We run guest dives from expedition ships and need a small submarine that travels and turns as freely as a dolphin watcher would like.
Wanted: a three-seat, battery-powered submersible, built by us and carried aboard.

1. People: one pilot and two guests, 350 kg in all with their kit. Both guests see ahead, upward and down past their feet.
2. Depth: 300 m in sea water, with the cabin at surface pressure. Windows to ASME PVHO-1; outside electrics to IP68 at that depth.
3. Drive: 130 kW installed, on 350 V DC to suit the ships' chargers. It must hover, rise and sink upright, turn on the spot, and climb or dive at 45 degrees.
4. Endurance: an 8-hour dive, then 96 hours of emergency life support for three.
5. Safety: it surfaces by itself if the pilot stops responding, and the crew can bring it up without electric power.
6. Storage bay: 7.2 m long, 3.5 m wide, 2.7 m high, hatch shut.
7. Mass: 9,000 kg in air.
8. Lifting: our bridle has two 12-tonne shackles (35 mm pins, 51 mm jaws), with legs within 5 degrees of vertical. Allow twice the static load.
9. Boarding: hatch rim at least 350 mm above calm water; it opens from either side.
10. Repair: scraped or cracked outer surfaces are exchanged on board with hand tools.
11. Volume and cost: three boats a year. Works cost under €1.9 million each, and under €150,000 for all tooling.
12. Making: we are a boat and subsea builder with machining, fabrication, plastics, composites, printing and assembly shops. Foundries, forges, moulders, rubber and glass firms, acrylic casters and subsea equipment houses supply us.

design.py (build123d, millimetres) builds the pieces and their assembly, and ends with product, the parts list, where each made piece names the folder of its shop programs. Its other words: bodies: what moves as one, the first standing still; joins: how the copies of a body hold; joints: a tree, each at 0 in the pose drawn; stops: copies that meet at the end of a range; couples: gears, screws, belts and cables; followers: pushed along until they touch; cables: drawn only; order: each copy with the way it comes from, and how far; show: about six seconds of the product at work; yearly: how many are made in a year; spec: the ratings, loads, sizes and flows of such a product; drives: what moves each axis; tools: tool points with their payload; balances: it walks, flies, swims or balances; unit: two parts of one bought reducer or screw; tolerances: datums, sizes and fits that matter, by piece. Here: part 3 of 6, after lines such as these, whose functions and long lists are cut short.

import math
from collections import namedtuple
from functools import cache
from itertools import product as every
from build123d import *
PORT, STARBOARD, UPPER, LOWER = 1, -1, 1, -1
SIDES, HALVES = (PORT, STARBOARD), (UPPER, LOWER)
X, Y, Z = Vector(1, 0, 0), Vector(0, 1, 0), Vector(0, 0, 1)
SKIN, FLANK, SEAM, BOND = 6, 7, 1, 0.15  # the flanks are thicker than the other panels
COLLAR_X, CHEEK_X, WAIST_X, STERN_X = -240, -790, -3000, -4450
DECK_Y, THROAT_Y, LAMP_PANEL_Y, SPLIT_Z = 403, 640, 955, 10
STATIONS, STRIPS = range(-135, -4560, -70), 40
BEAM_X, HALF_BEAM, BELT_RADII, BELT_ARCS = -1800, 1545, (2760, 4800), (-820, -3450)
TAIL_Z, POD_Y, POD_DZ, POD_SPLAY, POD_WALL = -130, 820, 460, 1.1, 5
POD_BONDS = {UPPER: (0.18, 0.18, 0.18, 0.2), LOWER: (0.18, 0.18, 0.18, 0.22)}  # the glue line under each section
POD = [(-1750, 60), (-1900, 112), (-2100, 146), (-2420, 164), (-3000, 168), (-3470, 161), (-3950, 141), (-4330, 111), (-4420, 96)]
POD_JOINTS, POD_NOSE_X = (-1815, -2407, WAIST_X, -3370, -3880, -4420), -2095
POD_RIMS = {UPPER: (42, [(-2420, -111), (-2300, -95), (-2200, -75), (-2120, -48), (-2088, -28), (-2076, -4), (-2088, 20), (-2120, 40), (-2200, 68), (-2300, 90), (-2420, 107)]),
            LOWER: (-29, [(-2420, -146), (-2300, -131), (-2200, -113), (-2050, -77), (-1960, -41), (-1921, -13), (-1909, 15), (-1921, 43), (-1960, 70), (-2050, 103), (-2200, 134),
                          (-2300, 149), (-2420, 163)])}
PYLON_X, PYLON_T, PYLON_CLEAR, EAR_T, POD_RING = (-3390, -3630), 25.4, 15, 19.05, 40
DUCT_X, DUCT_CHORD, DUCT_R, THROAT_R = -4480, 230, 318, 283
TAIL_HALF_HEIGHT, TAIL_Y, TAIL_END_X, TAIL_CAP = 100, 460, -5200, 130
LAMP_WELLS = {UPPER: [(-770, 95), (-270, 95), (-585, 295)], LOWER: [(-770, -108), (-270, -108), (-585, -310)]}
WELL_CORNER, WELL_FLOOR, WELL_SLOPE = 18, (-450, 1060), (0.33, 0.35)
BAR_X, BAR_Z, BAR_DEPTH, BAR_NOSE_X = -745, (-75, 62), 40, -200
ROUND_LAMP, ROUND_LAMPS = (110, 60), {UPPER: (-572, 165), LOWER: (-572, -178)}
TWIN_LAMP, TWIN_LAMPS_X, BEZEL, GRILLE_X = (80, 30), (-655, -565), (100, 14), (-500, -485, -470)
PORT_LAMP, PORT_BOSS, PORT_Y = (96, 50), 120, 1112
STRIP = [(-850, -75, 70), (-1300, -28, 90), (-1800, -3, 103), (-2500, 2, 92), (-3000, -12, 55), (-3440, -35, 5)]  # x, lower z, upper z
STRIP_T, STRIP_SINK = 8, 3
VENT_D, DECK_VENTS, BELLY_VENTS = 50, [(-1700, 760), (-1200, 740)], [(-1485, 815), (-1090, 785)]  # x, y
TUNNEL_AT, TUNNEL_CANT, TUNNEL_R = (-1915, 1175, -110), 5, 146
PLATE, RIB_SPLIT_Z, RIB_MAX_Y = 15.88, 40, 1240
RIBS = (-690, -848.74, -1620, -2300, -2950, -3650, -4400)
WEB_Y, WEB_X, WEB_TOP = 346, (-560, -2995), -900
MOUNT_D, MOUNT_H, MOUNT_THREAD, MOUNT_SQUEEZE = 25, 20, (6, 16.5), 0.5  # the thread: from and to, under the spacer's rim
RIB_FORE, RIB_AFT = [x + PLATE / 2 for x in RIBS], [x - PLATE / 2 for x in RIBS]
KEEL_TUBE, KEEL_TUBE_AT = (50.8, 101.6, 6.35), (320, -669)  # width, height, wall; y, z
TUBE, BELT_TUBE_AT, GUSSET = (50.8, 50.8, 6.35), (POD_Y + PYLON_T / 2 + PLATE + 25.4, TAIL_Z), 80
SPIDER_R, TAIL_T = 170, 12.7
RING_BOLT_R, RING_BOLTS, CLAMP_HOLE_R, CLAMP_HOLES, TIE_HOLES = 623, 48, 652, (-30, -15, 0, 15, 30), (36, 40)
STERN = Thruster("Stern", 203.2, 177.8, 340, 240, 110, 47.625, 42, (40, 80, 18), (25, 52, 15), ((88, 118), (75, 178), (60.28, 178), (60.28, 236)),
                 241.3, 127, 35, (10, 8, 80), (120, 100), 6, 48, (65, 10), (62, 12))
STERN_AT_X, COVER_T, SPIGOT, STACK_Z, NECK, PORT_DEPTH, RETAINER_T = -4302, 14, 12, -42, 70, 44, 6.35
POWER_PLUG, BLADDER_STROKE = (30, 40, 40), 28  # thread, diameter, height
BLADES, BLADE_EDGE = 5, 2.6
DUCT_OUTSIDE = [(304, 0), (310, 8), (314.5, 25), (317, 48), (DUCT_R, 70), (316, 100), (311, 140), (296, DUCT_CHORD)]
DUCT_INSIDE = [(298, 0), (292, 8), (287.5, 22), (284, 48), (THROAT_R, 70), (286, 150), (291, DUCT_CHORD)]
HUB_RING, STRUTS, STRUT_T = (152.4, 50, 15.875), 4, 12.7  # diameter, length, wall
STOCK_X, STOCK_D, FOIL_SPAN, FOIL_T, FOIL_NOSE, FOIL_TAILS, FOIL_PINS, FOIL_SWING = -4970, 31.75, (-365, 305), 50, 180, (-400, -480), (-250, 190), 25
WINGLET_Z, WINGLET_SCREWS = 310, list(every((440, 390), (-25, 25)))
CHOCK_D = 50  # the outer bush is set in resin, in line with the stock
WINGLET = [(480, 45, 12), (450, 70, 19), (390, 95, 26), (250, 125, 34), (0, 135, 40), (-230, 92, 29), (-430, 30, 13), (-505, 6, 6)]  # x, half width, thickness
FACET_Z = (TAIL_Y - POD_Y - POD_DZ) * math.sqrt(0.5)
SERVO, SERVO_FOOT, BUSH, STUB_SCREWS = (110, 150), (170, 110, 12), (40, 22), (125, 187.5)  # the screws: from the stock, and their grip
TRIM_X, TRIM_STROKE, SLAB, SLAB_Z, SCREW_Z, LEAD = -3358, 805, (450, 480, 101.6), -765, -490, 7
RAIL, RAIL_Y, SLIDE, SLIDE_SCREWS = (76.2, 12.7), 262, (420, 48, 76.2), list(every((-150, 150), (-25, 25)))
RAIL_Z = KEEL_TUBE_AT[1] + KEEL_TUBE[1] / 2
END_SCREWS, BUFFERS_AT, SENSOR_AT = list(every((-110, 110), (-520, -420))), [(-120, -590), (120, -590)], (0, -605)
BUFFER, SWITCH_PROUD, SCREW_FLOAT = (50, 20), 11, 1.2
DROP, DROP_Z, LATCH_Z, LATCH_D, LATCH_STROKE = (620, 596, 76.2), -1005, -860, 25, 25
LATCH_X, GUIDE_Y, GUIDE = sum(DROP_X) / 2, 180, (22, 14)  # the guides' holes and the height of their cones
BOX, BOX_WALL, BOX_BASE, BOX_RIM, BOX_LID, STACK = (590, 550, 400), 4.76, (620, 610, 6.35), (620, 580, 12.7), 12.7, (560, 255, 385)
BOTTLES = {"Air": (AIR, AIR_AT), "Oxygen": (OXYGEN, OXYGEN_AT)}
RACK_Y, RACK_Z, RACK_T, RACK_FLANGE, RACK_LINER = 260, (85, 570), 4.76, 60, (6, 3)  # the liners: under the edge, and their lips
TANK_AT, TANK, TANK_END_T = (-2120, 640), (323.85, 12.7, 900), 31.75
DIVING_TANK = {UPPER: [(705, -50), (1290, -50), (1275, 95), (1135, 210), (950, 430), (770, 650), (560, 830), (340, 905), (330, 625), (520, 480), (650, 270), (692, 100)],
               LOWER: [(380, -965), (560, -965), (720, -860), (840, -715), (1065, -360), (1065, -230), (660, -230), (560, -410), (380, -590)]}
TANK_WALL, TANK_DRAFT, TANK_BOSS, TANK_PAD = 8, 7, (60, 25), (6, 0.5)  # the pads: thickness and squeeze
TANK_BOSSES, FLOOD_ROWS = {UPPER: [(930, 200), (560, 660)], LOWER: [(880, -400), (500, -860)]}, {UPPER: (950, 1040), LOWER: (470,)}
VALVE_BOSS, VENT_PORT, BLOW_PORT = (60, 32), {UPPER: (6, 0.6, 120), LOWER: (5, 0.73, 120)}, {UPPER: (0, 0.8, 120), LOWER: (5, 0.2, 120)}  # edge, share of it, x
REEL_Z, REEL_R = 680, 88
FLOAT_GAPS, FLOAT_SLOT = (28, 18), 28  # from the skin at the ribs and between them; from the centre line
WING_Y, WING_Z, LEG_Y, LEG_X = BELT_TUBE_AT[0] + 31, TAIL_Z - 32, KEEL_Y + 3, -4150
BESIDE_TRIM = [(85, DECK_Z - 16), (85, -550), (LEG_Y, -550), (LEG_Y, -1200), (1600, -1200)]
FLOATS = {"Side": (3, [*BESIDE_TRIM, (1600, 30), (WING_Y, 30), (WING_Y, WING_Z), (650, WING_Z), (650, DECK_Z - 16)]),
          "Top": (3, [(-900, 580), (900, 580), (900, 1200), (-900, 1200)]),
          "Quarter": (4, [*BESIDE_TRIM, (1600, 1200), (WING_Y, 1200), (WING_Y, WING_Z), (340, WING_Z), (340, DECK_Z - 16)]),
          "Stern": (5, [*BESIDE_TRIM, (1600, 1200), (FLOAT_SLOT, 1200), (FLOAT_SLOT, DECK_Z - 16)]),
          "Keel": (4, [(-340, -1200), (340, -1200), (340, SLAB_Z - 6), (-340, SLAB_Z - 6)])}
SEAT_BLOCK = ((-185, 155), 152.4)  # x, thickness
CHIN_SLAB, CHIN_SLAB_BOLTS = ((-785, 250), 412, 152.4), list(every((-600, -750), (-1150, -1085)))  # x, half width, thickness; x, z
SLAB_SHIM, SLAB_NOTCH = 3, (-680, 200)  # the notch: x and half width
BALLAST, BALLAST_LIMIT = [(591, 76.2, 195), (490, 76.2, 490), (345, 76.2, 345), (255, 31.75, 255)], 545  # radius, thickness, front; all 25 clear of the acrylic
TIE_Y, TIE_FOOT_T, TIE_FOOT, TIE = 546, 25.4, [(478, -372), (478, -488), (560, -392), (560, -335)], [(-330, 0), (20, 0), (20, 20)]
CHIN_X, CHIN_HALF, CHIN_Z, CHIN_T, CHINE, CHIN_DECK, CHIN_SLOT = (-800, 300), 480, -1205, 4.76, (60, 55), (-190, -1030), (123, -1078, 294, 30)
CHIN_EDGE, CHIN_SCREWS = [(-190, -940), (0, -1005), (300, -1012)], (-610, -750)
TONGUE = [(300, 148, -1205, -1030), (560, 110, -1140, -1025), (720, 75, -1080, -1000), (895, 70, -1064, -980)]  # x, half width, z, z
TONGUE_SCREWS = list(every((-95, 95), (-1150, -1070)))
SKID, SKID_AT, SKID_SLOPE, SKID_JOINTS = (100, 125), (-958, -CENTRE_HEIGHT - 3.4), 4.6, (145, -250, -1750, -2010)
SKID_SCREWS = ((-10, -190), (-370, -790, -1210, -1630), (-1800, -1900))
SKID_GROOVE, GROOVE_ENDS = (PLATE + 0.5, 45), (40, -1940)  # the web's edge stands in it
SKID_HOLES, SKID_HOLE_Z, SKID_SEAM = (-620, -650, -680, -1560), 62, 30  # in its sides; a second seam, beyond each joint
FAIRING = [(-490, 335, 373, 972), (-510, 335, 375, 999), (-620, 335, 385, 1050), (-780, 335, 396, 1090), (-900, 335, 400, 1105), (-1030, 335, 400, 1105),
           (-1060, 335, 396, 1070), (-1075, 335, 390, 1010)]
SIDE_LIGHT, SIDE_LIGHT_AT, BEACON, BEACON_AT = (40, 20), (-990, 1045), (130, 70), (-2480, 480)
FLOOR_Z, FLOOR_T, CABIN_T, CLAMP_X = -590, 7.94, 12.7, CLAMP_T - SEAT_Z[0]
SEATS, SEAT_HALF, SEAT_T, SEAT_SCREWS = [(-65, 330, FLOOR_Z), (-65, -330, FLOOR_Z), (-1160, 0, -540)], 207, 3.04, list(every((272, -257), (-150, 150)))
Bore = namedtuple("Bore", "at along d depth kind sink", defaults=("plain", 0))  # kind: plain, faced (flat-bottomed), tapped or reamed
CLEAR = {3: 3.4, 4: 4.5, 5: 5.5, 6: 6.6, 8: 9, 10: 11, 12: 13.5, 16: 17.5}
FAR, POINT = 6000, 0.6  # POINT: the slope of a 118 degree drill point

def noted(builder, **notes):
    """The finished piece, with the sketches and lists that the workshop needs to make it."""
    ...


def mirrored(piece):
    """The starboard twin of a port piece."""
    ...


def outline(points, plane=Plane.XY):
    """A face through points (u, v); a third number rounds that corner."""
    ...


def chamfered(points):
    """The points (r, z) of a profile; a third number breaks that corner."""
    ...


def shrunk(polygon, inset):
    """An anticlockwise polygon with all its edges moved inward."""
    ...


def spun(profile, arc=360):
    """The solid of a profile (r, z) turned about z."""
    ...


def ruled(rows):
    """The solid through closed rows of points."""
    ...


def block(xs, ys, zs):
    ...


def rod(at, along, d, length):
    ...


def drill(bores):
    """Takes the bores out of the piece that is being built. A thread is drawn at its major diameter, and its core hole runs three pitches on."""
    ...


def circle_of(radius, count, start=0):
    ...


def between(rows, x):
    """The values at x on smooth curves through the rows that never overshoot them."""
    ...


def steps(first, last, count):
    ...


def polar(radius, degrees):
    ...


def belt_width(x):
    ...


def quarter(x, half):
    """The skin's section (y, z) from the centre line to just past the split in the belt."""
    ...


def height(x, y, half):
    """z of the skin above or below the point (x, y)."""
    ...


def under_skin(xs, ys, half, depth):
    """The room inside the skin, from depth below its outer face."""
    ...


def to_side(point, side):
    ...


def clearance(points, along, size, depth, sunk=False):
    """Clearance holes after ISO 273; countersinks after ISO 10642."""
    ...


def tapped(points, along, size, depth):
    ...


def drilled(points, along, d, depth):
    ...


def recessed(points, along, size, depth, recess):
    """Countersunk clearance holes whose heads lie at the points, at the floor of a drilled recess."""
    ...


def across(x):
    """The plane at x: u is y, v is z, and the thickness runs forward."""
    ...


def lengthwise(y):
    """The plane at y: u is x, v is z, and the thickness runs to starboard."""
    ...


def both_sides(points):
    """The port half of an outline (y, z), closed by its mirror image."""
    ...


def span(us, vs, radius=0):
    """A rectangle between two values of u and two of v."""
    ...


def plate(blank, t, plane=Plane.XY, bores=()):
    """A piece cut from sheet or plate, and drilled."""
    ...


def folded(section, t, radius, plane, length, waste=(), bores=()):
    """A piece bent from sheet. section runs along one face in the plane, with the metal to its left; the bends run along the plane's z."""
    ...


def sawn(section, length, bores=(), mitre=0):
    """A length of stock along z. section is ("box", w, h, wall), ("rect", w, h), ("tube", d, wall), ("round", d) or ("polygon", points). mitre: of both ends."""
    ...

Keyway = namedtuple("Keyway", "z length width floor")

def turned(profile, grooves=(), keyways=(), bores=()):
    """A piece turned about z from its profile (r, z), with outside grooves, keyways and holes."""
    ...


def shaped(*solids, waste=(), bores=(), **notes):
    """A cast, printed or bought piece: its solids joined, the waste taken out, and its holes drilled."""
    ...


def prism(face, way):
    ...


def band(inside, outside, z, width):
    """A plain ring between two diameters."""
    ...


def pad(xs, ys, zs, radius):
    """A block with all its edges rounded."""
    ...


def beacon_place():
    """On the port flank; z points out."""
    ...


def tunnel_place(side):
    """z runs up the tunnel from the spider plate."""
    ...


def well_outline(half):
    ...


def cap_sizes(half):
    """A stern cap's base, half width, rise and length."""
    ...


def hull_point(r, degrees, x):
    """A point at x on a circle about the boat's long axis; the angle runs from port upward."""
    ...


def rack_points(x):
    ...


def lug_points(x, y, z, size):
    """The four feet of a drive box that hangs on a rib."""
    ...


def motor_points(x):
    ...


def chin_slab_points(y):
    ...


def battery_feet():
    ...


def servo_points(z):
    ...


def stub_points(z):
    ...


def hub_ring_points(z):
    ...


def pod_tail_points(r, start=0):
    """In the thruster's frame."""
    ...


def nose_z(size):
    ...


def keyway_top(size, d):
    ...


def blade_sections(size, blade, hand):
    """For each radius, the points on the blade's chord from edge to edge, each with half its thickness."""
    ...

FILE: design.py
def make_propeller(size, blade, hand):
    """Five blades of constant pitch; hand 1 is right-handed."""
    back, (hub, length), half = nose_z(size) + 2, size.hub, size.key[0] / 2
    sections = blade_sections(size, blade, hand)
    one = ruled([[at + Z * t for at, t in row] + [at - Z * t for at, t in row[::-1]] for row in sections]) & rod(Z * back, Z, blade[1], length)
    with BuildPart() as part:
        add(band(size.seat - 5, hub, back, length))
        with PolarLocations(0, BLADES):
            add(one)
        blank = part.part
        drill(bores := [Bore(Z * (back + length), -Z, size.seat, length + 4, "reamed")])
        add(block((0, keyway_top(size, size.seat)), (-half, half), (back, back + length)), mode=Mode.SUBTRACT)
    return noted(part, blank=blank, bores=bores, sections=sections, keyway=(2 * half, keyway_top(size, size.seat)))


def make_liner(side, half):
    """Lines a tunnel from the spider to the skin."""
    start = BOND if half == UPPER else -PLATE - BOND
    tube, reach = band(2 * TUNNEL_R, 2 * TUNNEL_R + 12, min(start, start + half * 650), 650), 2 * TUNNEL_R
    room = under_skin((TUNNEL_AT[0] - reach, TUNNEL_AT[0] + reach), (TUNNEL_AT[1] - reach, TUNNEL_AT[1] + reach), half, FLANK + 3 * BOND)
    piece = shaped(tube & (tunnel_place(PORT).inverse() * room), waste=[rod((0, 10 - TUNNEL_R, -PORT_DEPTH), -Y, 30, 30)] * (half == LOWER))
    return piece if side == PORT else mirrored(piece)


# ======================================================================================================
# Pods, ducts and foils
# ======================================================================================================
def pod_place(half, side=PORT):
    """z runs forward along the pod from its tail."""
    run, out = polar(1, POD_SPLAY)
    return Plane((POD_JOINTS[-1], side * POD_Y, TAIL_Z + half * POD_DZ), z_dir=(run, side * out * math.sqrt(0.5), half * out * math.sqrt(0.5))).location


def pod_shell(k):
    """The sections have open seams, so that each comes off with the panel that it is bonded to."""
    aft, fore = POD_JOINTS[k + 1] + SEAM / 2, POD_JOINTS[k] - SEAM / 2
    outside = [(between(POD, x)[0], x - POD_JOINTS[-1]) for x in steps(aft, fore, 12)]
    return spun(outside + [(r - POD_WALL, z) for r, z in outside[::-1]])


def pod_rim(half):
    """Where a pod's nose runs out into the skin, it ends in a land of 1.5 or more, and not in a feather edge"""
    slope, points = POD_RIMS[half]
    out = Vector(0, *polar(1, slope))
    with BuildSketch(Plane((0, POD_Y, TAIL_Z + half * POD_DZ), x_dir=X, z_dir=out)) as sketch:
        with BuildLine():
            Spline(*points)
            Line(points[-1], points[0])
        make_face()
    return sketch.sketch.face(), out


@cache
def make_pod(k, half, side=PORT):
    """Section k of a pod, as far as it stands out of the skin. The printer's length sets the joints"""
    if side == STARBOARD:
        return mirrored(make_pod(k, half))
    xs = POD_JOINTS[k:k + 2]
    waste = [under_skin(xs, (POD_Y - 200, POD_Y + 240), half, -POD_BONDS[half][k])] + [block((POD_NOSE_X, 0), (0, FAR), (0, FAR))] * (k == 0 and half == UPPER)
    if max(xs) > PYLON_X[0] > min(xs):
        waste.append(block((max(xs) + 10, min(xs) - 10), (POD_Y - PYLON_CLEAR, POD_Y + PYLON_CLEAR), (TAIL_Z, TAIL_Z + half * POD_DZ)))
    with BuildPart() as part:
        add(pod_place(half) * pod_shell(k))
        add(waste, mode=Mode.SUBTRACT)
        if k == 0:
            rim, out = pod_rim(half)
            extrude(rim, DUCT_R, dir=out, mode=Mode.INTERSECT)
    return shaped(max(part.solids(), key=lambda solid: solid.volume))


def pod_tail_heads():
    return pod_tail_points(between(POD, POD_JOINTS[-1] + POD_RING / 2)[0] - 2)


def make_pod_tail():
    """Screwed to the thruster's cone, and drawn in its frame, with x out along the foil's stock."""
    end, seat = STERN_AT_X - POD_JOINTS[-1], STERN.taper[0][0] + 0.1
    ring = spun([(seat, end - 3), (POD[-1][1] - 2, end - 3), (POD[-1][1] + 4, end - POD_RING), (seat, end - POD_RING)])
    bores = [bore for at in pod_tail_heads() for bore in recessed([at], -Vector(at.X, at.Y).normalized(), 6, 12, 5)]
    return shaped(Pos(0, 0, end) * Rot(0, 180 - POD_SPLAY, 0) * pod_shell(len(POD_JOINTS) - 2), ring, bores=bores)


def duct_point(x, y):
    """A point of the foil's frame, on the winglet's seat, in the duct's frame."""
    return Vector(WINGLET_Z, y, DUCT_X - STOCK_X - x)


def make_duct():
    """An accelerating nozzle; z runs aft from its lip, and x out to the winglet's seat."""
    seat = block((WINGLET_Z, DUCT_R + 5), (-DUCT_R, DUCT_R), (0, DUCT_CHORD))
    ring = spun(DUCT_OUTSIDE + DUCT_INSIDE[::-1])
    throat = DUCT_INSIDE[4][1]
    stock = prism(outline([(WINGLET_Z + 2, -1), (WINGLET_Z + 4, throat), (WINGLET_Z + 1, DUCT_CHORD), (FAR, DUCT_CHORD), (FAR, -1)], lengthwise(DUCT_R)), -Y * 2 * DUCT_R)
    return shaped(ring, waste=[seat], bores=tapped([duct_point(*at) for at in WINGLET_SCREWS], -X, 8, 17), casting=ring - stock, throat=throat, lip=DUCT_INSIDE[0][0] + 3)


def make_hub_ring():
    d, length, wall = HUB_RING
    bore = d - 2 * wall
    return turned([(bore / 2, 0, 0.8), (d / 2, 0, 0.5), (d / 2, length, 0.5), (bore / 2, length, 0.5)], bores=clearance(hub_ring_points(length), -Z, 6, length))


def make_duct_strut():
    wall = [(r - 0.2, z) for r, z in DUCT_INSIDE[1:4]]
    return plate(outline([(HUB_RING[0] / 2, 2), *wall, (HUB_RING[0] / 2, HUB_RING[1] - 2)]), STRUT_T, lengthwise(STRUT_T / 2))


def aerofoil(nose, tail, thick, z, edge=4):
    """A symmetrical NACA section with a blunt trailing edge."""
    def half(t):
        return 5 * (thick - edge / 3) * (0.2969 * t ** 0.5 - 0.126 * t - 0.3516 * t ** 2 + 0.2843 * t ** 3 - 0.1036 * t ** 4) + edge / 2 * t

    side = [(nose + (tail - nose) * t * t, half(t * t)) for t in steps(0, 1, 14)]
    return [(x, y, z) for x, y in side + [(tail - 0.2, 0)] + [(x, -y) for x, y in side[:0:-1]]]


def make_foil():
    """The dowels' holes are drilled and reamed through foil and stock together, with the keyway set to the chord; the two then stay a pair."""
    root, tip = FOIL_SPAN
    blade = ruled([aerofoil(FOIL_NOSE, tail, FOIL_T, z) for tail, z in zip(FOIL_TAILS, FOIL_SPAN)])
    drafted = prism(outline([(0, root + 0.05), (FOIL_T, root + 1.3), (FOIL_T, tip - 1.3), (0, tip - 0.05), (-FOIL_T, tip - 1.3), (-FOIL_T, root + 1.3)], across(-FAR / 2)), X * FAR)
    reach = (tip - root) / 2 + 3
    bores = drilled([Z * root], Z, 32, reach) + drilled([Z * tip], -Z, 32, reach) + [Bore(Vector(0, FOIL_T / 2, z), -Y, 10, FOIL_T + 4, "reamed") for z in FOIL_PINS]
    return shaped(blade & drafted, bores=bores)


def stock_z():
    return FACET_Z + SERVO[1] - 40, FOIL_SPAN[1] + BUSH[1]


def make_stock():
    (foot, head), r = stock_z(), STOCK_D / 2
    return turned([(0, foot), (r, foot, 1), (r, head, 1), (0, head)], keyways=[Keyway(foot + 10, 60, 10, r - 5)], bores=[Bore(Vector(0, r, z), -Y, 10, STOCK_D + 4, "reamed") for z in FOIL_PINS])


def make_bush():
    """A water-lubricated flanged bush; z runs into its seat."""
    d, length = BUSH
    return turned([(STOCK_D / 2 + 0.12, -1.7), (d / 2 + 4, -1.7), (d / 2 + 4, 0), (d / 2 + 0.04, 0), (d / 2 + 0.04, length, 0.8), (STOCK_D / 2 + 0.12, length, 0.5)])


def make_chock():
    """Epoxy round the outer bush. The winglet goes on while it is wet, so that the bush sets where the stock puts it: 5 to each side, and 3 along it."""
    return band(BUSH[0] + 0.12, CHOCK_D - 0.04, WINGLET_Z, FOIL_SPAN[1] + 2 + BUSH[1] - WINGLET_Z)


def make_winglet():
    def row(x, wide, thick):
        return [(x, wide, WINGLET_Z), *[(x, (wide - 0.3) * t, WINGLET_Z + 4 + (thick - 4) * (1 - t * t)) for t in steps(1, -1, 10)], (x, -wide, WINGLET_Z)]

    xs = [*steps(WINGLET[0][0], WINGLET[2][0], 3), *steps(WINGLET[2][0], WINGLET[-1][0], 16)[1:]]
    rows = [row(x, *between(WINGLET, x)) for x in xs]
    for end, lean in ((0, -0.04), (-1, 0.04)):
        rows[end] = [(x + lean * (z - WINGLET_Z), y, z) for x, y, z in rows[end]]
    heads = [Vector(*at, WINGLET_Z + 10) for at in WINGLET_SCREWS]
    return shaped(ruled(rows), bores=[Bore(Z * WINGLET_Z, Z, CHOCK_D, BUSH[1] - 2)] + recessed(heads, -Z, 8, 10, 18))


def make_servo_case():
    """An oil-filled servo with a strain-wave reducer, brake, absolute encoder and double lip seal."""
    (d, length), (long, wide, t) = SERVO, SERVO_FOOT
    foot = prism(Plane.XY.offset(FACET_Z) * span((-long / 2, long / 2), (-wide / 2, wide / 2), 30), Z * t)
    return shaped(foot, spun([(0, FACET_Z), (d / 2, FACET_Z), (d / 2, FACET_Z + length, 6), (0, FACET_Z + length)]), waste=[rod(Z * (FACET_Z + length - 50), Z, 56.2, 60)],
                  bores=clearance(servo_points(FACET_Z + t), -Z, 8, t))


def make_servo_output():
    """A hollow shaft with a fixed key."""
    foot, top = stock_z()[0], FACET_Z + SERVO[1] + 6
    socket = shaped(rod(Z * foot, Z, STOCK_D + 0.06, 60), waste=[block((STOCK_D / 2 - 4.8, STOCK_D), (-4.97, 4.97), (foot, foot + 32))])
    return shaped(rod(Z * (foot - 9.9), Z, 56, top - foot + 9.9), waste=[socket])


def make_stub():
    """The fairing over the servo, which carries the stock's inner bush."""
    base, shoulder, top = FACET_Z, FACET_Z + SERVO[1] + 8, FOIL_SPAN[0] - 2
    outside = ruled([aerofoil(170, -330, 128, base), aerofoil(165, -350, 124, shoulder), aerofoil(170, -390, 58, top)])
    room = [prism(Plane.XY.offset(base - 1) * span((-SERVO_FOOT[0] / 2 - 2, SERVO_FOOT[0] / 2 + 2), (-SERVO_FOOT[1] / 2 - 1, SERVO_FOOT[1] / 2 + 1), 30), Z * (shoulder - base + 2)),
            ruled([[(-145, 30, z), (-290, 8, z), (-290, -8, z), (-145, -30, z)] for z in (base - 1, shoulder)])]
    heads = stub_points(base + STUB_SCREWS[1])
    return shaped(outside, waste=room + [rod(at, Z, 18, top - at.Z) for at in heads] + [rod(at, -Z, CLEAR[10], at.Z - base) for at in heads], bores=drilled([Z * top], -Z, BUSH[0], top - shoulder + 2))


# ======================================================================================================
# ======================================================================================================
def slide_points(y):
    return [Vector(x, y, RAIL_Z + RAIL[1] / 2 + z) for x, z in SLIDE_SCREWS]


def make_slab(top):
    """Two slabs, welded one on the other, make the trim weight; drawn about its middle."""
    length, width, t = SLAB
    bores = [bore for side in SIDES for bore in tapped(slide_points(side * width / 2), Y * -side, 8, 20)] * top
    return plate(span((-length / 2, length / 2), (-width / 2, width / 2), 12), t, Plane.XY.offset(SLAB_Z + top * t), bores)


def nut_points(x):
    return [Vector(x, y, SCREW_Z + z) for y, z in circle_of(41, 4, 45)]


def make_nut_bracket():
    foot = SLAB_Z + 2 * SLAB[2]
    with BuildSketch() as blank:
        add(outline(both_sides([(72, foot), (55, SCREW_Z + 55, 30)])))
        with Locations((0, SCREW_Z)):
            Circle(32.5, mode=Mode.SUBTRACT)
    return plate(blank, PLATE, across(-PLATE), tapped(nut_points(0), -X, 8, PLATE + 3))


def make_rail():
    return sawn(("rect", *RAIL), RIB_AFT[3] - RIB_FORE[6])


def make_slide():
    """An acetal channel that rides on the rail; x runs out from the weight and y up."""
    length, deep, high = SLIDE
    floor, jaw = RAIL_Y - SLAB[1] / 2 - 0.3, RAIL[1] / 2
    under = RAIL_Y - SLAB[1] / 2 + 26
    section = [(0, -high / 2), (under, -high / 2), (under, -jaw - 0.5), (floor, -jaw - 0.5), (floor, jaw), (deep, jaw), (deep, high / 2), (0, high / 2)]
    heads = [Vector(deep, z, length / 2 + x) for x, z in SLIDE_SCREWS]
    return sawn(("polygon", section), length, clearance(heads, -X, 8, deep, sunk=True))


def make_lead_screw():
    """Tr40x7 after DIN 103, self-locking, with a flat on the drive end; z runs aft from the motor's face.
    It is carried by the motor, the nut and the bush in the end plate, and turns at 860 rpm, 0.7 of its lowest whirling speed."""
    length = RIB_FORE[3] - RIB_AFT[6]
    return shaped(spun([(0, -38), (12.47, -38, 1), (12.47, 2), (20, 2, 1), (20, length - 4.7 - SCREW_FLOAT, 1), (12.47, length - 4.7 - SCREW_FLOAT), (12.47, length + PLATE, 1), (0, length + PLATE)]),
                  waste=[block((9, 20), (-15, 15), (-40, 0))])


def make_lead_nut():
    return shaped(rod((-60, 0, SCREW_Z), X, 62, 60), rod((0, 0, SCREW_Z), X, 100, 15), waste=[rod((-61, 0, SCREW_Z), X, 40.3, 80)], bores=clearance(nut_points(15), -X, 8, 15))


def make_trim_motor():
    """An oil-filled gear motor with an encoder and thrust bearings."""
    face = RIB_FORE[3]
    return shaped(rod((face, 0, SCREW_Z), X, 174, 12), rod((face, 0, SCREW_Z), X, 125, 210), waste=[rod((face, 0, SCREW_Z), X, 42.2, 50)], bores=clearance(motor_points(face + 12), -X, 8, 12))


def make_trim_output():
    socket = shaped(rod(Z * -38.1, Z, 25, 40), waste=[block((9.03, 20), (-15, 15), (-40, 0))])
    return shaped(rod(Z * -49.9, Z, 42, 49.9), waste=[socket])


def make_end_plate():
    ys, zs = zip(*END_SCREWS, *BUFFERS_AT, SENSOR_AT)
    face = RIB_AFT[6]
    bores = clearance([(face, *at) for at in END_SCREWS], -X, 10, PLATE) + tapped([(face, *at) for at in BUFFERS_AT], -X, 10, PLATE + 3) + tapped([(face, *SENSOR_AT)], -X, 18, PLATE + 4)
    return plate(span((min(ys) - 25, max(ys) + 25), (min(zs) - 25, max(zs) + 22), 15), PLATE, across(face - PLATE), bores + drilled([(face, 0, SCREW_Z)], -X, 32, PLATE + 2))


def make_screw_bush():
    """Its flange is faced to suit on assembly, to leave the lead screw its end float."""
    return turned([(12.6, -4.7), (20, -4.7), (20, 0), (16.04, 0), (16.04, PLATE, 0.8), (12.6, PLATE, 0.5)])


def make_limit_switch():
    """An inductive M18 x 1 barrel after IEC 60947-5-2; z = 0 is the face of its lock nut. It sees the weight 6 before the buffers do, and stays 9 behind them."""
    reach = PLATE + SWITCH_PROUD
    return spun([(0, -reach), (9, -reach, 0.5), (9, 0), (13, 0), (13, 6), (9, 6), (9, 24, 1), (0, 24)])


def make_buffer():
    d, high = BUFFER
    return spun([(0, -14), (5, -14, 0.6), (5, 0), (d / 2, 0), (d / 2, high, 1), (0, high)])


def guide_points(z):
    return [Vector(-PLATE / 2, side * GUIDE_Y, z) for side in SIDES]


def make_drop_weight():
    length, width, t = DROP
    return plate(span((-length / 2, length / 2), (-width / 2, width / 2), 20), t, Plane.XY.offset(DROP_Z), drilled(guide_points(DROP_Z + t), -Z, GUIDE[0], t + 2))


def make_drop_guide():
    """A steep cone in a hole that drains: it frees itself at any pitch, whatever rust or paint there is. z runs down from the latch beam."""
    r, high = GUIDE[0] / 2 - 1, GUIDE[1]
    return turned([(0, -18), (5.015, -18, 0.8), (5.015, 0), (r, 0), (r, 2), (3, high), (0, high)])


def make_drop_lug():
    foot = DROP_Z + DROP[2]
    return plate(outline(both_sides([(70, foot), (40, LATCH_Z + 40, 30)])), PLATE, across(0.5), drilled([(0.5, 0, LATCH_Z)], X, LATCH_D + 0.5, PLATE + 2))


def latch_points(x):
    return [Vector(x, y, LATCH_Z + z) for y, z in circle_of(46, 4, 45)]


def make_latch_beam():
    """Hangs between the keel longerons, and steadies the drop weight on its lower edge."""
    inner, foot = KEEL_TUBE_AT[0] - KEEL_TUBE[0] / 2, DROP_Z + DROP[2] + 0.2
    bores = drilled([(0, 0, LATCH_Z)], -X, LATCH_D + 0.5, PLATE + 2) + tapped(latch_points(0), -X, 8, PLATE + 3) + [Bore(at, Z, 10, 22, "reamed") for at in guide_points(foot)]
    return plate(outline(both_sides([(inner - 40, foot), (inner, RAIL_Z - KEEL_TUBE[1] - 20), (inner, RAIL_Z - 12)])), PLATE, across(-PLATE), bores)


def make_latch_cylinder():
    """Spring-extended; a hand pump in the cabin draws its rod back."""
    return shaped(rod((-PLATE, 0, LATCH_Z), -X, 112, 12), rod((-PLATE, 0, LATCH_Z), -X, 70, 130), waste=[rod((-PLATE, 0, LATCH_Z), -X, LATCH_D + 0.2, 60 + LATCH_STROKE)],
                  bores=clearance(latch_points(-PLATE - 12), X, 8, 12))


def make_latch_rod():
    return rod((-PLATE - 60, 0, LATCH_Z), X, LATCH_D, 60 + PLATE + LATCH_STROKE - 3)


# ======================================================================================================
# Batteries, bottles, tanks and drive boxes
# ======================================================================================================
def lid_points(z):
    x, y = BOX_RIM[0] / 2 - 8, BOX_RIM[1] / 2 - 8
    return [Vector(u, side * y, z) for u in steps(-x + 6, x - 6, 3) for side in SIDES] + [Vector(way * x, v, z) for v in (-y / 3, y / 3) for way in SIDES]


def rim_z():
    return BOX_BASE[2] + BOX[2] + BOX_RIM[2]


def centred(size, radius, inset=0):
    return span((inset - size[0] / 2, size[0] / 2 - inset), (inset - size[1] / 2, size[1] / 2 - inset), radius)


def make_battery_base():
    return plate(centred(BOX_BASE, 15), BOX_BASE[2], bores=clearance(battery_feet(), Z, 8, BOX_BASE[2]))


def make_battery_wall():
    """Half of the box's wall."""
    x, y = BOX[0] / 2, BOX[1] / 2
    return folded([(x, 0.05), (x, y), (-x, y), (-x, 0.05)], BOX_WALL, 8, Plane.XY.offset(BOX_BASE[2]), BOX[2])


def make_battery_rim():
    with BuildSketch() as blank:
        add(centred(BOX_RIM, 15))
        add(centred(BOX_RIM, 6, 22), mode=Mode.SUBTRACT)
    return plate(blank, BOX_RIM[2], Plane.XY.offset(rim_z() - BOX_RIM[2]), tapped(lid_points(rim_z()), -Z, 6, BOX_RIM[2] + 2))


def make_battery_gasket():
    with BuildSketch() as blank:
        add(centred(BOX_RIM, 15))
        add(centred(BOX_RIM, 6, 22), mode=Mode.SUBTRACT)
        with Locations(*lid_points(0)):
            Circle(CLEAR[6] / 2, mode=Mode.SUBTRACT)
    return plate(blank, 3, Plane.XY.offset(rim_z() - 0.25))


def battery_port(way):
    """The connector (way 1) and the oil plug (way -1) in the lid."""
    return Vector(-220, way * 200, rim_z() + 2.5 + BOX_LID)


def make_battery_lid():
    top = battery_port(1).Z
    bores = clearance(lid_points(top), -Z, 6, BOX_LID) + tapped([battery_port(1)], -Z, POWER_PLUG[0], BOX_LID + 4) + tapped([compensator_point()], -Z, 16, BOX_LID + 4) + tapped([battery_port(-1)], -Z, 10, BOX_LID + 3)
    return plate(centred(BOX_RIM, 15), BOX_LID, Plane.XY.offset(top - BOX_LID), bores)


def compensator_point():
    return Vector(0, 180, battery_port(1).Z)


def make_compensator():
    """A bellows that keeps the box's oil at the sea's pressure."""
    return spun([(0, -12), (8, -12, 0.6), (8, 0), (20, 0), (20, 8), (90, 8, 4), (90, 46, 6), (0, 46)])


def make_cell_stack():
    """Pouch cells between end plates, with their monitor, fuse and thermistors on top."""
    x, y, z = STACK[0] / 2, STACK[1] / 2, STACK[2]
    return shaped(block((-x, x), (-y, y), (0, z - 25)), block((30 - x, x - 30), (40 - y, y - 40), (0, z)))


def make_rack():
    """A saddle for all five bottles; drawn on the port side."""
    fore, aft, out = RIB_AFT[3] - 0.1, RIB_FORE[4] + 0.1, RACK_Y + RACK_FLANGE
    holes = [rod((x, RACK_Y - 1, z), Y, size[0] + 2 * RACK_LINER[0], RACK_T + 2) for size, places in BOTTLES.values() for x, z in places]
    bores = [bore for x, way in ((fore, -X), (aft, X)) for bore in clearance([at for at in rack_points(x) if at.Y > 0], way, 8, RACK_T)]
    return folded([(aft, out), (aft, RACK_Y), (fore, RACK_Y), (fore, out)], RACK_T, 6, Plane.XY.offset(RACK_Z[0]), RACK_Z[1] - RACK_Z[0], holes, bores)


def make_bottle(size):
    """With its valve; drawn about its middle."""
    r, half = size[0] / 2, size[1] / 2
    shoulder = [(r * math.cos(a), half - 70 - r + r * math.sin(a)) for a in steps(0, 1.35, 6)]
    return spun([(0, -half), (r, -half, 25), *shoulder, (20, half - 60), (20, half - 20), (28, half - 20), (28, half), (8, half), (8, half - 17), (0, half - 17)])


def make_reducer():
    """Screwed into a bottle's valve. It has a filling port, a relief valve and a metering orifice."""
    return spun([(0, -14), (8, -14, 0.6), (8, 0), (25, 0, 1), (25, 32), (18, 40), (18, 60, 3), (0, 60)])


def make_rack_liner(size):
    """A rubber channel round the rack's edge, which takes up the bottle's tolerance and swelling; z = 0 is the rack's inner face."""
    r, (wall, lip) = size[0] / 2, RACK_LINER
    return spun([(r, -lip, 1), (r + wall + lip, -lip), (r + wall + lip, 0), (r + wall, 0), (r + wall, RACK_T), (r + wall + lip, RACK_T), (r + wall + lip, RACK_T + lip), (r, RACK_T + lip, 1)])


def make_bottle_strap(size):
    """A rubber-lined band with its T-bolt."""
    return shaped(band(size[0], size[0] + 8, 0, 25), block((size[0] / 2 + 2, size[0] / 2 + 12), (-18, 18), (2, 23)))


def make_drive_box(size):
    """A finned oil-filled box on a foot plate; x runs away from the rib."""
    deep, wide, high = size
    fins = [block((deep - 12, deep), (y - 3, y + 3), (-high / 2, high / 2)) for y in steps(20 - wide / 2, wide / 2 - 20, 8)]
    foot = prism(across(0) * span((-wide / 2, wide / 2), (-high / 2 - 26, high / 2 + 26), 10), X * 8)
    return shaped(foot, block((0, deep - 12), (-wide / 2, wide / 2), (-high / 2, high / 2)), *fins, bores=clearance(lug_points(8, 0, 0, size), -X, 8, 8))


def make_tank_shell():
    return sawn(("tube", *TANK[:2]), TANK[2])


def pump_point():
    return Vector(TANK_AT[0], TANK[2] / 2 + TANK_END_T, TANK_AT[1] - 70)


def make_tank_end():
    """Closes the buoyancy tank and reaches back to the rib."""
    (x, z), r = TANK_AT, TANK[0] / 2 + 9
    with BuildSketch() as blank:
        with Locations((x, z)):
            Circle(r)
        add(span((RIB_FORE[3], x), (z - 110, z + 110)))
    return plate(blank, TANK_END_T, lengthwise(pump_point().Y), tapped([pump_point()], -Y, 16, TANK_END_T + 4))


def make_ballast_pump():
    return spun([(0, -20), (8, -20, 0.6), (8, 0), (22, 0), (22, 20), (50, 20, 4), (50, 170, 8), (0, 170)])


def diving_tank_half():
    return (RIB_AFT[1] - RIB_FORE[2]) / 2 - TANK_BOSS[1] - TANK_PAD[0] + TANK_PAD[1]


def tank_port(half, ports):
    """A place on a diving tank's drafted wall; z points out."""
    k, share, x = ports[half]
    a, b = [Vector(0, *p) for p in DIVING_TANK[half][k:k + 2]]
    out, slope = X.cross(a - b).normalized(), TANK_DRAFT / (diving_tank_half() - 20)
    return Plane(a + (b - a) * share + X * x - out * (slope * x), z_dir=out + X * slope)


def diving_tank_body(corners, inset):
    """Drafted from its middle, with chamfered corners."""
    half, section = diving_tank_half(), chamfered([(*at, 45) for at in corners])
    end = [(half - 20, TANK_DRAFT), (half - 6, 13), (half, 24), (half, 200)]
    rows = shrunk([(-x, lean) for x, lean in end[::-1]] + [(0, 0)] + end, inset)[1:-1]
    return ruled([[(row.X, at.X, at.Y) for at in shrunk(section, row.Y)] for row in rows])


def make_diving_tank(half):
    """Open to the sea below: it floods when its vent opens, and air from the blow valve empties it. The holes pass the air of a full blow with 0.05 bar.
    The four tanks hold 0.9 m3. Drawn on the port side, about its middle."""
    corners = DIVING_TANK[half]
    bores = drilled([(x, y, corners[0][1] - 1) for x in steps(-266, 266, 7) for y in FLOOD_ROWS[half]], Z, 50, 20)
    bores += [Bore(port.origin, -port.z_dir, 14, TANK_WALL + 5) for port in (tank_port(half, VENT_PORT), tank_port(half, BLOW_PORT))]
    return shaped(diving_tank_body(corners, 0), waste=[diving_tank_body(corners, TANK_WALL)], bores=bores, outside=diving_tank_body(corners, 0))


def make_tank_pad():
    """Takes up the frame's tolerance and the tank's growth."""
    return band(CLEAR[10], TANK_BOSS[0] - 4, 0, TANK_PAD[0])


def make_boss(size, thread):
    d, length = size
    return turned([(0, 0), (d / 2, 0), (d / 2, length, 2), (0, length)], bores=tapped([Z * length], -Z, thread, length + 4))


def make_solenoid_valve():
    return spun([(0, -30), (8, -30, 0.6), (8, 0), (13, 0), (13, 8), (20, 8), (20, 34, 3), (0, 34)])


def make_hull_fitting():
    """A through-hull union or a depth sensor, with a bonded seal under its shoulder."""
    return spun([(0, -20), (8, -20, 0.6), (8, 0), (13, 0), (13, 22, 1), (7, 22), (7, 32, 1), (0, 32)])


def make_hand_valve():
    """A stop valve or a filling valve, with its knob."""
    return spun([(0, -20), (8, -20, 0.6), (8, 0), (13, 0), (13, 36), (5, 36), (5, 46), (17, 46, 2), (17, 60, 2), (0, 60)])


def make_stub_unit(d, length):
    """A potted transducer or aerial on an M16 stem."""
    return spun([(0, -14), (8, -14, 0.6), (8, 0), (d / 2, 0), (d / 2, length, d / 5), (0, length)])

def make_reel_axle():
    return spun([(0, -15), (8, -15, 0.6), (8, 0), (20, 0), (20, 8), (10, 8), (10, 200.2), (20, 200.2), (20, 206), (0, 206)])


def make_reel():
    """Holds 450 m of line, and turns against a light drag."""
    rim = REEL_R + 10
    return spun([(10.1, 8.1), (rim, 8.1), (rim, 14), (REEL_R, 14), (REEL_R, 194), (rim, 194), (rim, 200.1), (10.1, 200.1)])


# ======================================================================================================
# Floats and fixed ballast
# ======================================================================================================
def bay(k):
    """The room between rib k and the next, clear of the skin and its mounts."""
    def row(x):
        lower, upper = [[*quarter(x, half)[2:20:2], *quarter(x, half)[20:STRIPS + 1:2 if half == UPPER or k == 3 else 1], quarter(x, half)[-2]] for half in (LOWER, UPPER)]
        return [(x, at.X, at.Y) for at in shrunk(both_sides(lower + upper[::-1]), FLOAT_GAPS[0 if x in (xs[0], xs[-1]) else 1])]

    xs = steps(RIB_AFT[k] - BOND, RIB_FORE[k + 1] + BOND, 8 if k == 5 else 5)
    return ruled([row(x) for x in xs])


@cache
def make_float(name, side=PORT):
    """Bonded between two ribs, where it stiffens the frame too."""
    if side == STARBOARD:
        return mirrored(make_float(name))
    (k, zone), beacon, aft = FLOATS[name], beacon_place(), RIBS[6]
    gusset = (BELT_TUBE_AT[0] + TUBE[0] / 2 + GUSSET + 4, TAIL_Z - PLATE / 2 - 4, TAIL_Z + PLATE / 2 + 4)
    waste = {"Top": [block((aft, RIB_FORE[4] + 240), (-105, 105), (0, FAR)), *(rod(to_side(beacon.origin, way), -to_side(beacon.z_dir, way), 30, 400) for way in SIDES)],
             "Quarter": [block((aft, PYLON_X[0] + 160), (0, POD_Y + 40), (-300, FAR)), block((aft, PYLON_X[0] + 130), (POD_Y - 150, POD_Y + 40), (-FAR, 0)),
                         block((aft, 0), (0, gusset[0]), gusset[1:])],
             "Stern": [block((aft, LEG_X), (0, FAR), (-FAR, BESIDE_TRIM[1][1]))]}.get(name, [])
    return shaped(max(shaped(bay(k) & prism(outline(zone, across(aft)), X * FAR), waste=waste).solids(), key=lambda solid: solid.volume))


def make_tail_float():
    """Fills one side of the tail box, but for a groove for the servos' cables."""
    high, tip = TAIL_HALF_HEIGHT - TAIL_T - BOND, TAIL_Y - 2 * TAIL_T - 3
    section = [(FLOAT_SLOT, -high), (tip - high, -high), (tip, 0), (tip - high, high), (FLOAT_SLOT, high)]
    body = prism(outline([(y, TAIL_Z + z) for y, z in section], across(TAIL_END_X + 2)), X * (RIB_AFT[6] - TAIL_END_X - 4))
    return shaped(body, waste=[block((STOCK_X - 20, STOCK_X + 45), (0, FAR), (TAIL_Z - 72, TAIL_Z + 72))])


def make_cap_float(half):
    base, wide, rise, length = cap_sizes(half)

    def row(t):
        share = 1 - 0.4 * t - 0.6 * t * t - 0.02 - 14 / abs(rise)
        return [(STERN_X - t * length, (wide - 12) * share ** 0.2 * math.sin(a), base + half * BOND + rise * share * (1 - abs(math.sin(a)) ** 5)) for a in steps(-math.pi / 2, math.pi / 2, 12)]

    return ruled([row(t) for t in steps(45 / length if half == LOWER else 0, 0.88, 6)])


def make_chin_slab():
    """Bolted between the webs, and hidden by the chin."""
    (aft, fore), half, t = CHIN_SLAB
    inner = WEB_Y - SLAB_SHIM
    edge = [(*SLAB_NOTCH, 20), (aft, SLAB_NOTCH[1], 10), (aft, inner), (WEB_X[0] + 6, inner, 5), (WEB_X[0] + 6, half, 10), (fore, half, 10)]
    bores = [bore for side in SIDES for bore in tapped(chin_slab_points(side * inner), Y * -side, 16, 30)]
    return plate(outline([(x, side * y, *rest) for side in SIDES for x, y, *rest in edge[::side]]), t, Plane.XY.offset(CHIN_Z + CHIN_T + 0.3), bores)


def make_slab_shim():
    """Its thickness is chosen on assembly, and it parts the steel from the aluminium."""
    xs, zs = zip(*CHIN_SLAB_BOLTS)
    with BuildSketch() as blank:
        add(span((min(xs) - 30, max(xs) + 30), (min(zs) - 30, max(zs) + 30), 10))
        with Locations(*CHIN_SLAB_BOLTS):
            Circle(10, mode=Mode.SUBTRACT)
    return plate(blank, SLAB_SHIM, lengthwise(SLAB_SHIM / 2))


def ballast_z(k):
    """The top of plate k."""
    return FLOOR_Z - CABIN_T - sum(t for _, t, _ in BALLAST[:k])


def make_ballast_plate(k):
    """Four plates, welded in a stack under the cabin floor. They hang from the bolted ring, and touch the dome nowhere."""
    radius, t, front = BALLAST[k]
    with BuildSketch() as blank:
        Circle(radius)
        add(span((CLAMP_X + CABIN_T, front), (-BALLAST_LIMIT, BALLAST_LIMIT)), mode=Mode.INTERSECT)
    return plate(blank, t, Plane.XY.offset(ballast_z(k + 1)), tapped(footrest_points(), -Z, 6, 16) * (k == 1))


def make_seat_block():
    """Welded into each front seat's base."""
    xs, t = SEAT_BLOCK
    return plate(span(xs, (-SEAT_HALF, SEAT_HALF), 8), t)


def tie_points(x, side):
    return [hull_point(CLAMP_HOLE_R, 90 - side * (90 + a), x) for a in TIE_HOLES]


def make_tie_foot():
    """Drawn on the port side; it is turned over for the other."""
    return plate(outline(TIE_FOOT), TIE_FOOT_T, across(CLAMP_X), clearance(tie_points(CLAMP_X, PORT), X, 16, TIE_FOOT_T))


def make_floor_tie():
    """Hangs the floor's side from the bolted ring; drawn about its middle plane."""
    foot = [(CLAMP_X + TIE_FOOT_T, z) for z in (TIE_FOOT[3][1] - 7, TIE_FOOT[2][1])]
    return plate(outline(foot + [(x, FLOOR_Z + z) for x, z in TIE]), CABIN_T, lengthwise(CABIN_T / 2))


# ======================================================================================================
# Lamps, strips, chin, skids and deck fittings
# ======================================================================================================
def well_floor(half):
    """Where the round lamp stands; z points out of the floor."""
    (x, z), (run, rise) = ROUND_LAMPS[half], WELL_SLOPE
    y = WELL_FLOOR[1] - run * (x - WELL_FLOOR[0]) - rise * abs(z - LAMP_WELLS[half][0][1])
    return Plane((x, y, z), z_dir=(run, 1, half * rise))


def make_lamp_well(side, half):
    floor = well_floor(half)

    def pit(inset, depth):
        mouth_face = Face(well_outline(half).outer_wire().offset_2d(-inset))
        return prism(mouth_face, Y * HALF_BEAM).split(floor.offset(-depth), Keep.TOP)

    cup = pit(0.15, 6) & under_skin((COLLAR_X, CHEEK_X), (LAMP_PANEL_Y, FAR), 0, 0)
    piece = shaped(cup, waste=[pit(4, 0), rod(floor.origin + floor.z_dir, -floor.z_dir, CLEAR[16], 10)])
    return piece if side == PORT else mirrored(piece)


def make_lamp(size, stem=True):
    """A sealed LED lamp with a domed port; z = 0 is its back."""
    r, high = size[0] / 2, size[1]
    lens = [((r - 8) * math.cos(a), 0.65 * high + 0.35 * high * math.sin(a)) for a in steps(0, math.pi / 2, 5)[:-1]]
    return spun([*([(0, -24), (8, -24, 0.6), (8, 0)] if stem else [(0, 0)]), (r, 0, 1), (r, 0.65 * high, 2), *lens, (0, high)])


def bar_middle():
    return sum(BAR_Z) / 2


def bar_floor(x):
    """On the floor of the bar's recess; z points out of it."""
    ends = [Vector(at, belt_width(at) - 26, bar_middle()) for at in (BAR_X + 17, COLLAR_X - 60)]
    along = ends[1] - ends[0]
    return Plane(ends[0] + along * ((x - ends[0].X) / along.X), x_dir=along, z_dir=Z.cross(along))


def make_lamp_bar():
    """Lies in the belt's slot, with the twin lamps in their oval bezel and the forward port in its nose. It is turned over for starboard."""
    low, high, aft, middle = BAR_Z[0] + 0.2, BAR_Z[1] - 0.2, BAR_X + 0.2, bar_middle()
    inner = height(COLLAR_X, 0, UPPER) + 1
    face = [(x, belt_width(x)) for x in steps(aft, COLLAR_X, 7)]
    plan = [*face, (BAR_NOSE_X, inner + 20), (BAR_NOSE_X, inner), (COLLAR_X - 70, inner), (aft, face[0][1] - BAR_DEPTH - 5)]
    body = prism(Plane.XY.offset(low) * outline(plan), Z * (high - low)) & prism(outline([(0, low), (0, high), (aft, high, 10), (aft, low, 10)], Plane.XZ), Y * HALF_BEAM)
    floor = bar_floor(BAR_X + 17)
    recess = prism(floor * span((0, 440), (-56, 56), 8), floor.z_dir * 70)
    lamps, crest = [(bar_floor(x).origin - floor.origin).length for x in TWIN_LAMPS_X], PORT_Y + PORT_BOSS / 2
    ridge = ruled([[(x, crest + dy, middle + dz * half) for dy, dz in ((-14, -1), (rise, -0.3), (rise, 0.3), (-14, 1))] for x, half, rise in ((-455, 6, 3), (-260, 22, 5))])
    with BuildPart() as part:
        add(body)
        add(recess, mode=Mode.SUBTRACT)
        with BuildSketch(floor):
            with Locations((sum(lamps) / 2, 0)):
                SlotCenterToCenter(lamps[1] - lamps[0], BEZEL[0])
            with Locations(*[(u, 0) for u in lamps]):
                Circle(TWIN_LAMP[0] / 2 + 0.3, mode=Mode.SUBTRACT)
        extrude(amount=BEZEL[1])
        add([floor * block((0, lamps[0] - BEZEL[0] / 2 + 2), (-5, 5), (0, 6)), *(bar_floor(x) * block((-3, 3), (-20, 20), (0, 3)) for x in GRILLE_X)])
        add([rod((BAR_NOSE_X, PORT_Y, middle), -X, PORT_BOSS, 230), ridge])
        add(rod((BAR_NOSE_X, PORT_Y, middle), -X, PORT_LAMP[0] + 0.3, PORT_LAMP[1] - 8), mode=Mode.SUBTRACT)
        add([rod(bar_floor(x).origin + floor.z_dir, -floor.z_dir, 12, 60) for x in TWIN_LAMPS_X] + [rod((BAR_NOSE_X, PORT_Y, middle), -X, 12, 260)], mode=Mode.SUBTRACT)
    return noted(part)


def make_strip(side, aft):
    """The black rubbing strip, in a fore and an aft length."""
    radius, end = BELT_RADII[aft], STRIP[-aft][0]
    inner, way = radius - STRIP_SINK, 1 if end > BEAM_X else -1
    stations = []
    for x in [*steps(BEAM_X + way * 0.3, end - way * 60, 30), *(end - way * 60 * (1 - math.sin(a)) for a in steps(0.3, 1.4, 4))]:
        (low, high), taper = between(STRIP, x), math.sqrt(1 - max(0, 1 - abs(end - x) / 60) ** 2)
        stations.append((math.asin((x - BEAM_X) / radius), (low + high) / 2, (high - low) / 2 * taper))

    def point(angle, r, z):
        return BEAM_X + r * math.sin(angle), side * (HALF_BEAM - radius + r * math.cos(angle)), z

    with BuildPart() as part:
        add(ruled([[point(a, inner + dr, z + dz * half) for dr, dz in ((0, -1), (STRIP_T, -1), (STRIP_T, 1), (0, 1))] for a, z, half in stations]))
    middle = inner + STRIP_T / 2
    blank = outline([(middle * abs(a), way * side * (z + dz * half)) for dz, run in ((-1, stations), (1, stations[::-1])) for a, z, half in run])
    return noted(part, blank=blank, t=STRIP_T, radius=inner, plane=Plane(point(0, inner + STRIP_T, 0), x_dir=X * way, z_dir=Y * -side))


def make_vent():
    """A flood vent with a hooded mouth."""
    r = VENT_D / 2 - 0.1
    hood = spun([(r - 6, 2), (r + 4, 2), (r - 2, 9), (6, 13), (6, 10), (r - 6, 7)], 180)
    return shaped(spun([(r - 6, -10), (r, -10), (r, 0.6), (r + 4, 0.6), (r + 4, 2.5), (r - 6, 2.5)]), hood)


def make_mount():
    """A rubber spacer with a conical foot. The skin's screw runs through it into the rib, so the rubber is only pressed."""
    r, bore = MOUNT_D / 2, CLEAR[6] / 2
    return spun([(bore, POINT * (bore - r)), (r, 0), (r, MOUNT_H), (bore, MOUNT_H)])


def chin_section(inset):
    """The port half (y, z), from the floor up to the chine's top."""
    slant = inset * math.tan(math.pi / 8)
    return [(CHIN_HALF - CHINE[0] - slant, CHIN_Z + inset), (CHIN_HALF - inset, CHIN_Z + CHINE[1] + slant)]


def make_chin():
    aft, fore = CHIN_X
    edge = [(x, min(height(x, CHIN_HALF - CHIN_T, LOWER) - 3, CHIN_EDGE[0][1])) for x in steps(aft, COLLAR_X, 8)] + CHIN_EDGE
    side = chin_section(0) + [(CHIN_HALF, CHIN_EDGE[0][1] + 10)]
    with BuildSketch(lengthwise(FAR / 2)) as cuts:
        add(outline([*edge, (fore, 0), (aft, 0)]))
        with Locations(CHIN_SLOT[:2]):
            SlotOverall(*CHIN_SLOT[2:])
    bores = clearance([(x, side * (WEB_Y + PLATE / 2), CHIN_Z) for x in CHIN_SCREWS for side in SIDES], Z, 8, CHIN_T)
    return folded([(-y, z) for y, z in side[::-1]] + side, CHIN_T, 8, across(aft), fore - aft, [prism(face, -Y * FAR) for face in cuts.sketch.faces()], bores)


def bow_points(x):
    return [Vector(x, y, z) for y, z in TONGUE_SCREWS]


def make_chin_bulkhead():
    with BuildSketch() as blank:
        add(outline(both_sides([(*at, 12) for at in chin_section(CHIN_T + 0.15)] + [(CHIN_HALF - CHIN_T - 0.15, CHIN_DECK[1] - CHIN_T)])))
        with Locations(*[(y, -1100) for y in (-300, 0, 300)]):
            Circle(25, mode=Mode.SUBTRACT)
    return plate(blank, CHIN_T, across(CHIN_X[1] - CHIN_T), clearance(bow_points(CHIN_X[1]), -X, 6, CHIN_T))


def make_chin_deck():
    half = CHIN_HALF - CHIN_T - 0.1
    return plate(span((CHIN_DECK[0], CHIN_X[1]), (-half, half)), CHIN_T, Plane.XY.offset(CHIN_DECK[1] - CHIN_T))


def make_tongue():
    def row(x, half, low, top, wall=0):
        return [(x, *at) for at in chamfered([(y, z, 14) for y, z in both_sides([(half - wall, low + wall), (half - wall, top - wall)])])]

    back = TONGUE[0][0]
    first = [a + (b - a) * 20 / (TONGUE[1][0] - back) for a, b in zip(*TONGUE[:2])]
    ways = [rod((back - 1, 0, -1100), X, 50, 24), rod((TONGUE[2][0] - 5, 0, -1035), X, 16, 190)]
    return shaped(ruled([row(*one) for one in TONGUE]), waste=[ruled([row(*one, 6) for one in (first, *TONGUE[1:3])]), *ways], bores=drilled([(back, *at) for at in TONGUE_SCREWS], X, 5, 23))


def make_sonar():
    x, half, low, top = TONGUE[-1]
    return shaped(pad((x + 0.1, x + 40), (-half, half), (low, top), 6), waste=[block((x + 28, x + 41), (-half, half), (low + 24, top - 24))])


def skid_head():
    """The height of the screws' heads over the sole."""
    return SKID[1] - SKID_GROOVE[1] - 45


def skid_bores(k):
    return recessed([Vector(u, 0, skid_head()) for u in SKID_SCREWS[k]], Z, 8, 45, skid_head())


def make_skid():
    """z runs forward and y up."""
    aft = SKID_JOINTS[2]
    bores = [bore._replace(at=Vector(0, bore.at.Z - SKID[1] / 2, bore.at.X - aft), along=Y) for bore in skid_bores(1)]
    (wide, high), groove = [size / 2 for size in SKID], SKID_GROOVE[0] / 2
    section = both_sides([(wide, -high), (wide, high), (groove, high), (groove, high - SKID_GROOVE[1])])
    bores += [Bore(Vector(side * wide, SKID_HOLE_Z - high, u - aft), X * -side, 10, 20) for u in SKID_HOLES for side in SIDES]
    return sawn(("polygon", section), SKID_JOINTS[1] - aft, bores)


def make_skid_end(k):
    """The nose (0) or the tail (2) of a skid."""
    tip, joint = SKID_JOINTS[:2] if k == 0 else SKID_JOINTS[:1:-1]
    way = math.copysign(1, tip - joint)
    side = [(joint + way, 0), (0, 0, 300), (tip, 55, 20)] if k == 0 else [(joint + way, 0), (tip + 70, 0, 70), (tip, SKID[1] - 25)]
    groove = block((GROOVE_ENDS[0] + 5, GROOVE_ENDS[1] - 5), (-SKID_GROOVE[0] / 2, SKID_GROOVE[0] / 2), (SKID[1] - SKID_GROOVE[1], SKID[1] + 1))
    seams = [block((joint + way * SKID_SEAM, joint + way * (SKID_SEAM + 3)), (out * (SKID[0] / 2 - 2), out * SKID[0]), (-1, SKID[1] + 1)) for out in SIDES]
    return shaped(prism(outline([*side, (tip, SKID[1]), (joint + way, SKID[1])], lengthwise(SKID[0] / 2)), -Y * SKID[0]), waste=[groove, *seams], bores=skid_bores(k))


def side_light_place():
    return Plane((SIDE_LIGHT_AT[0], FAIRING[4][2] - SIDE_LIGHT[1], SIDE_LIGHT_AT[1]), z_dir=Y)
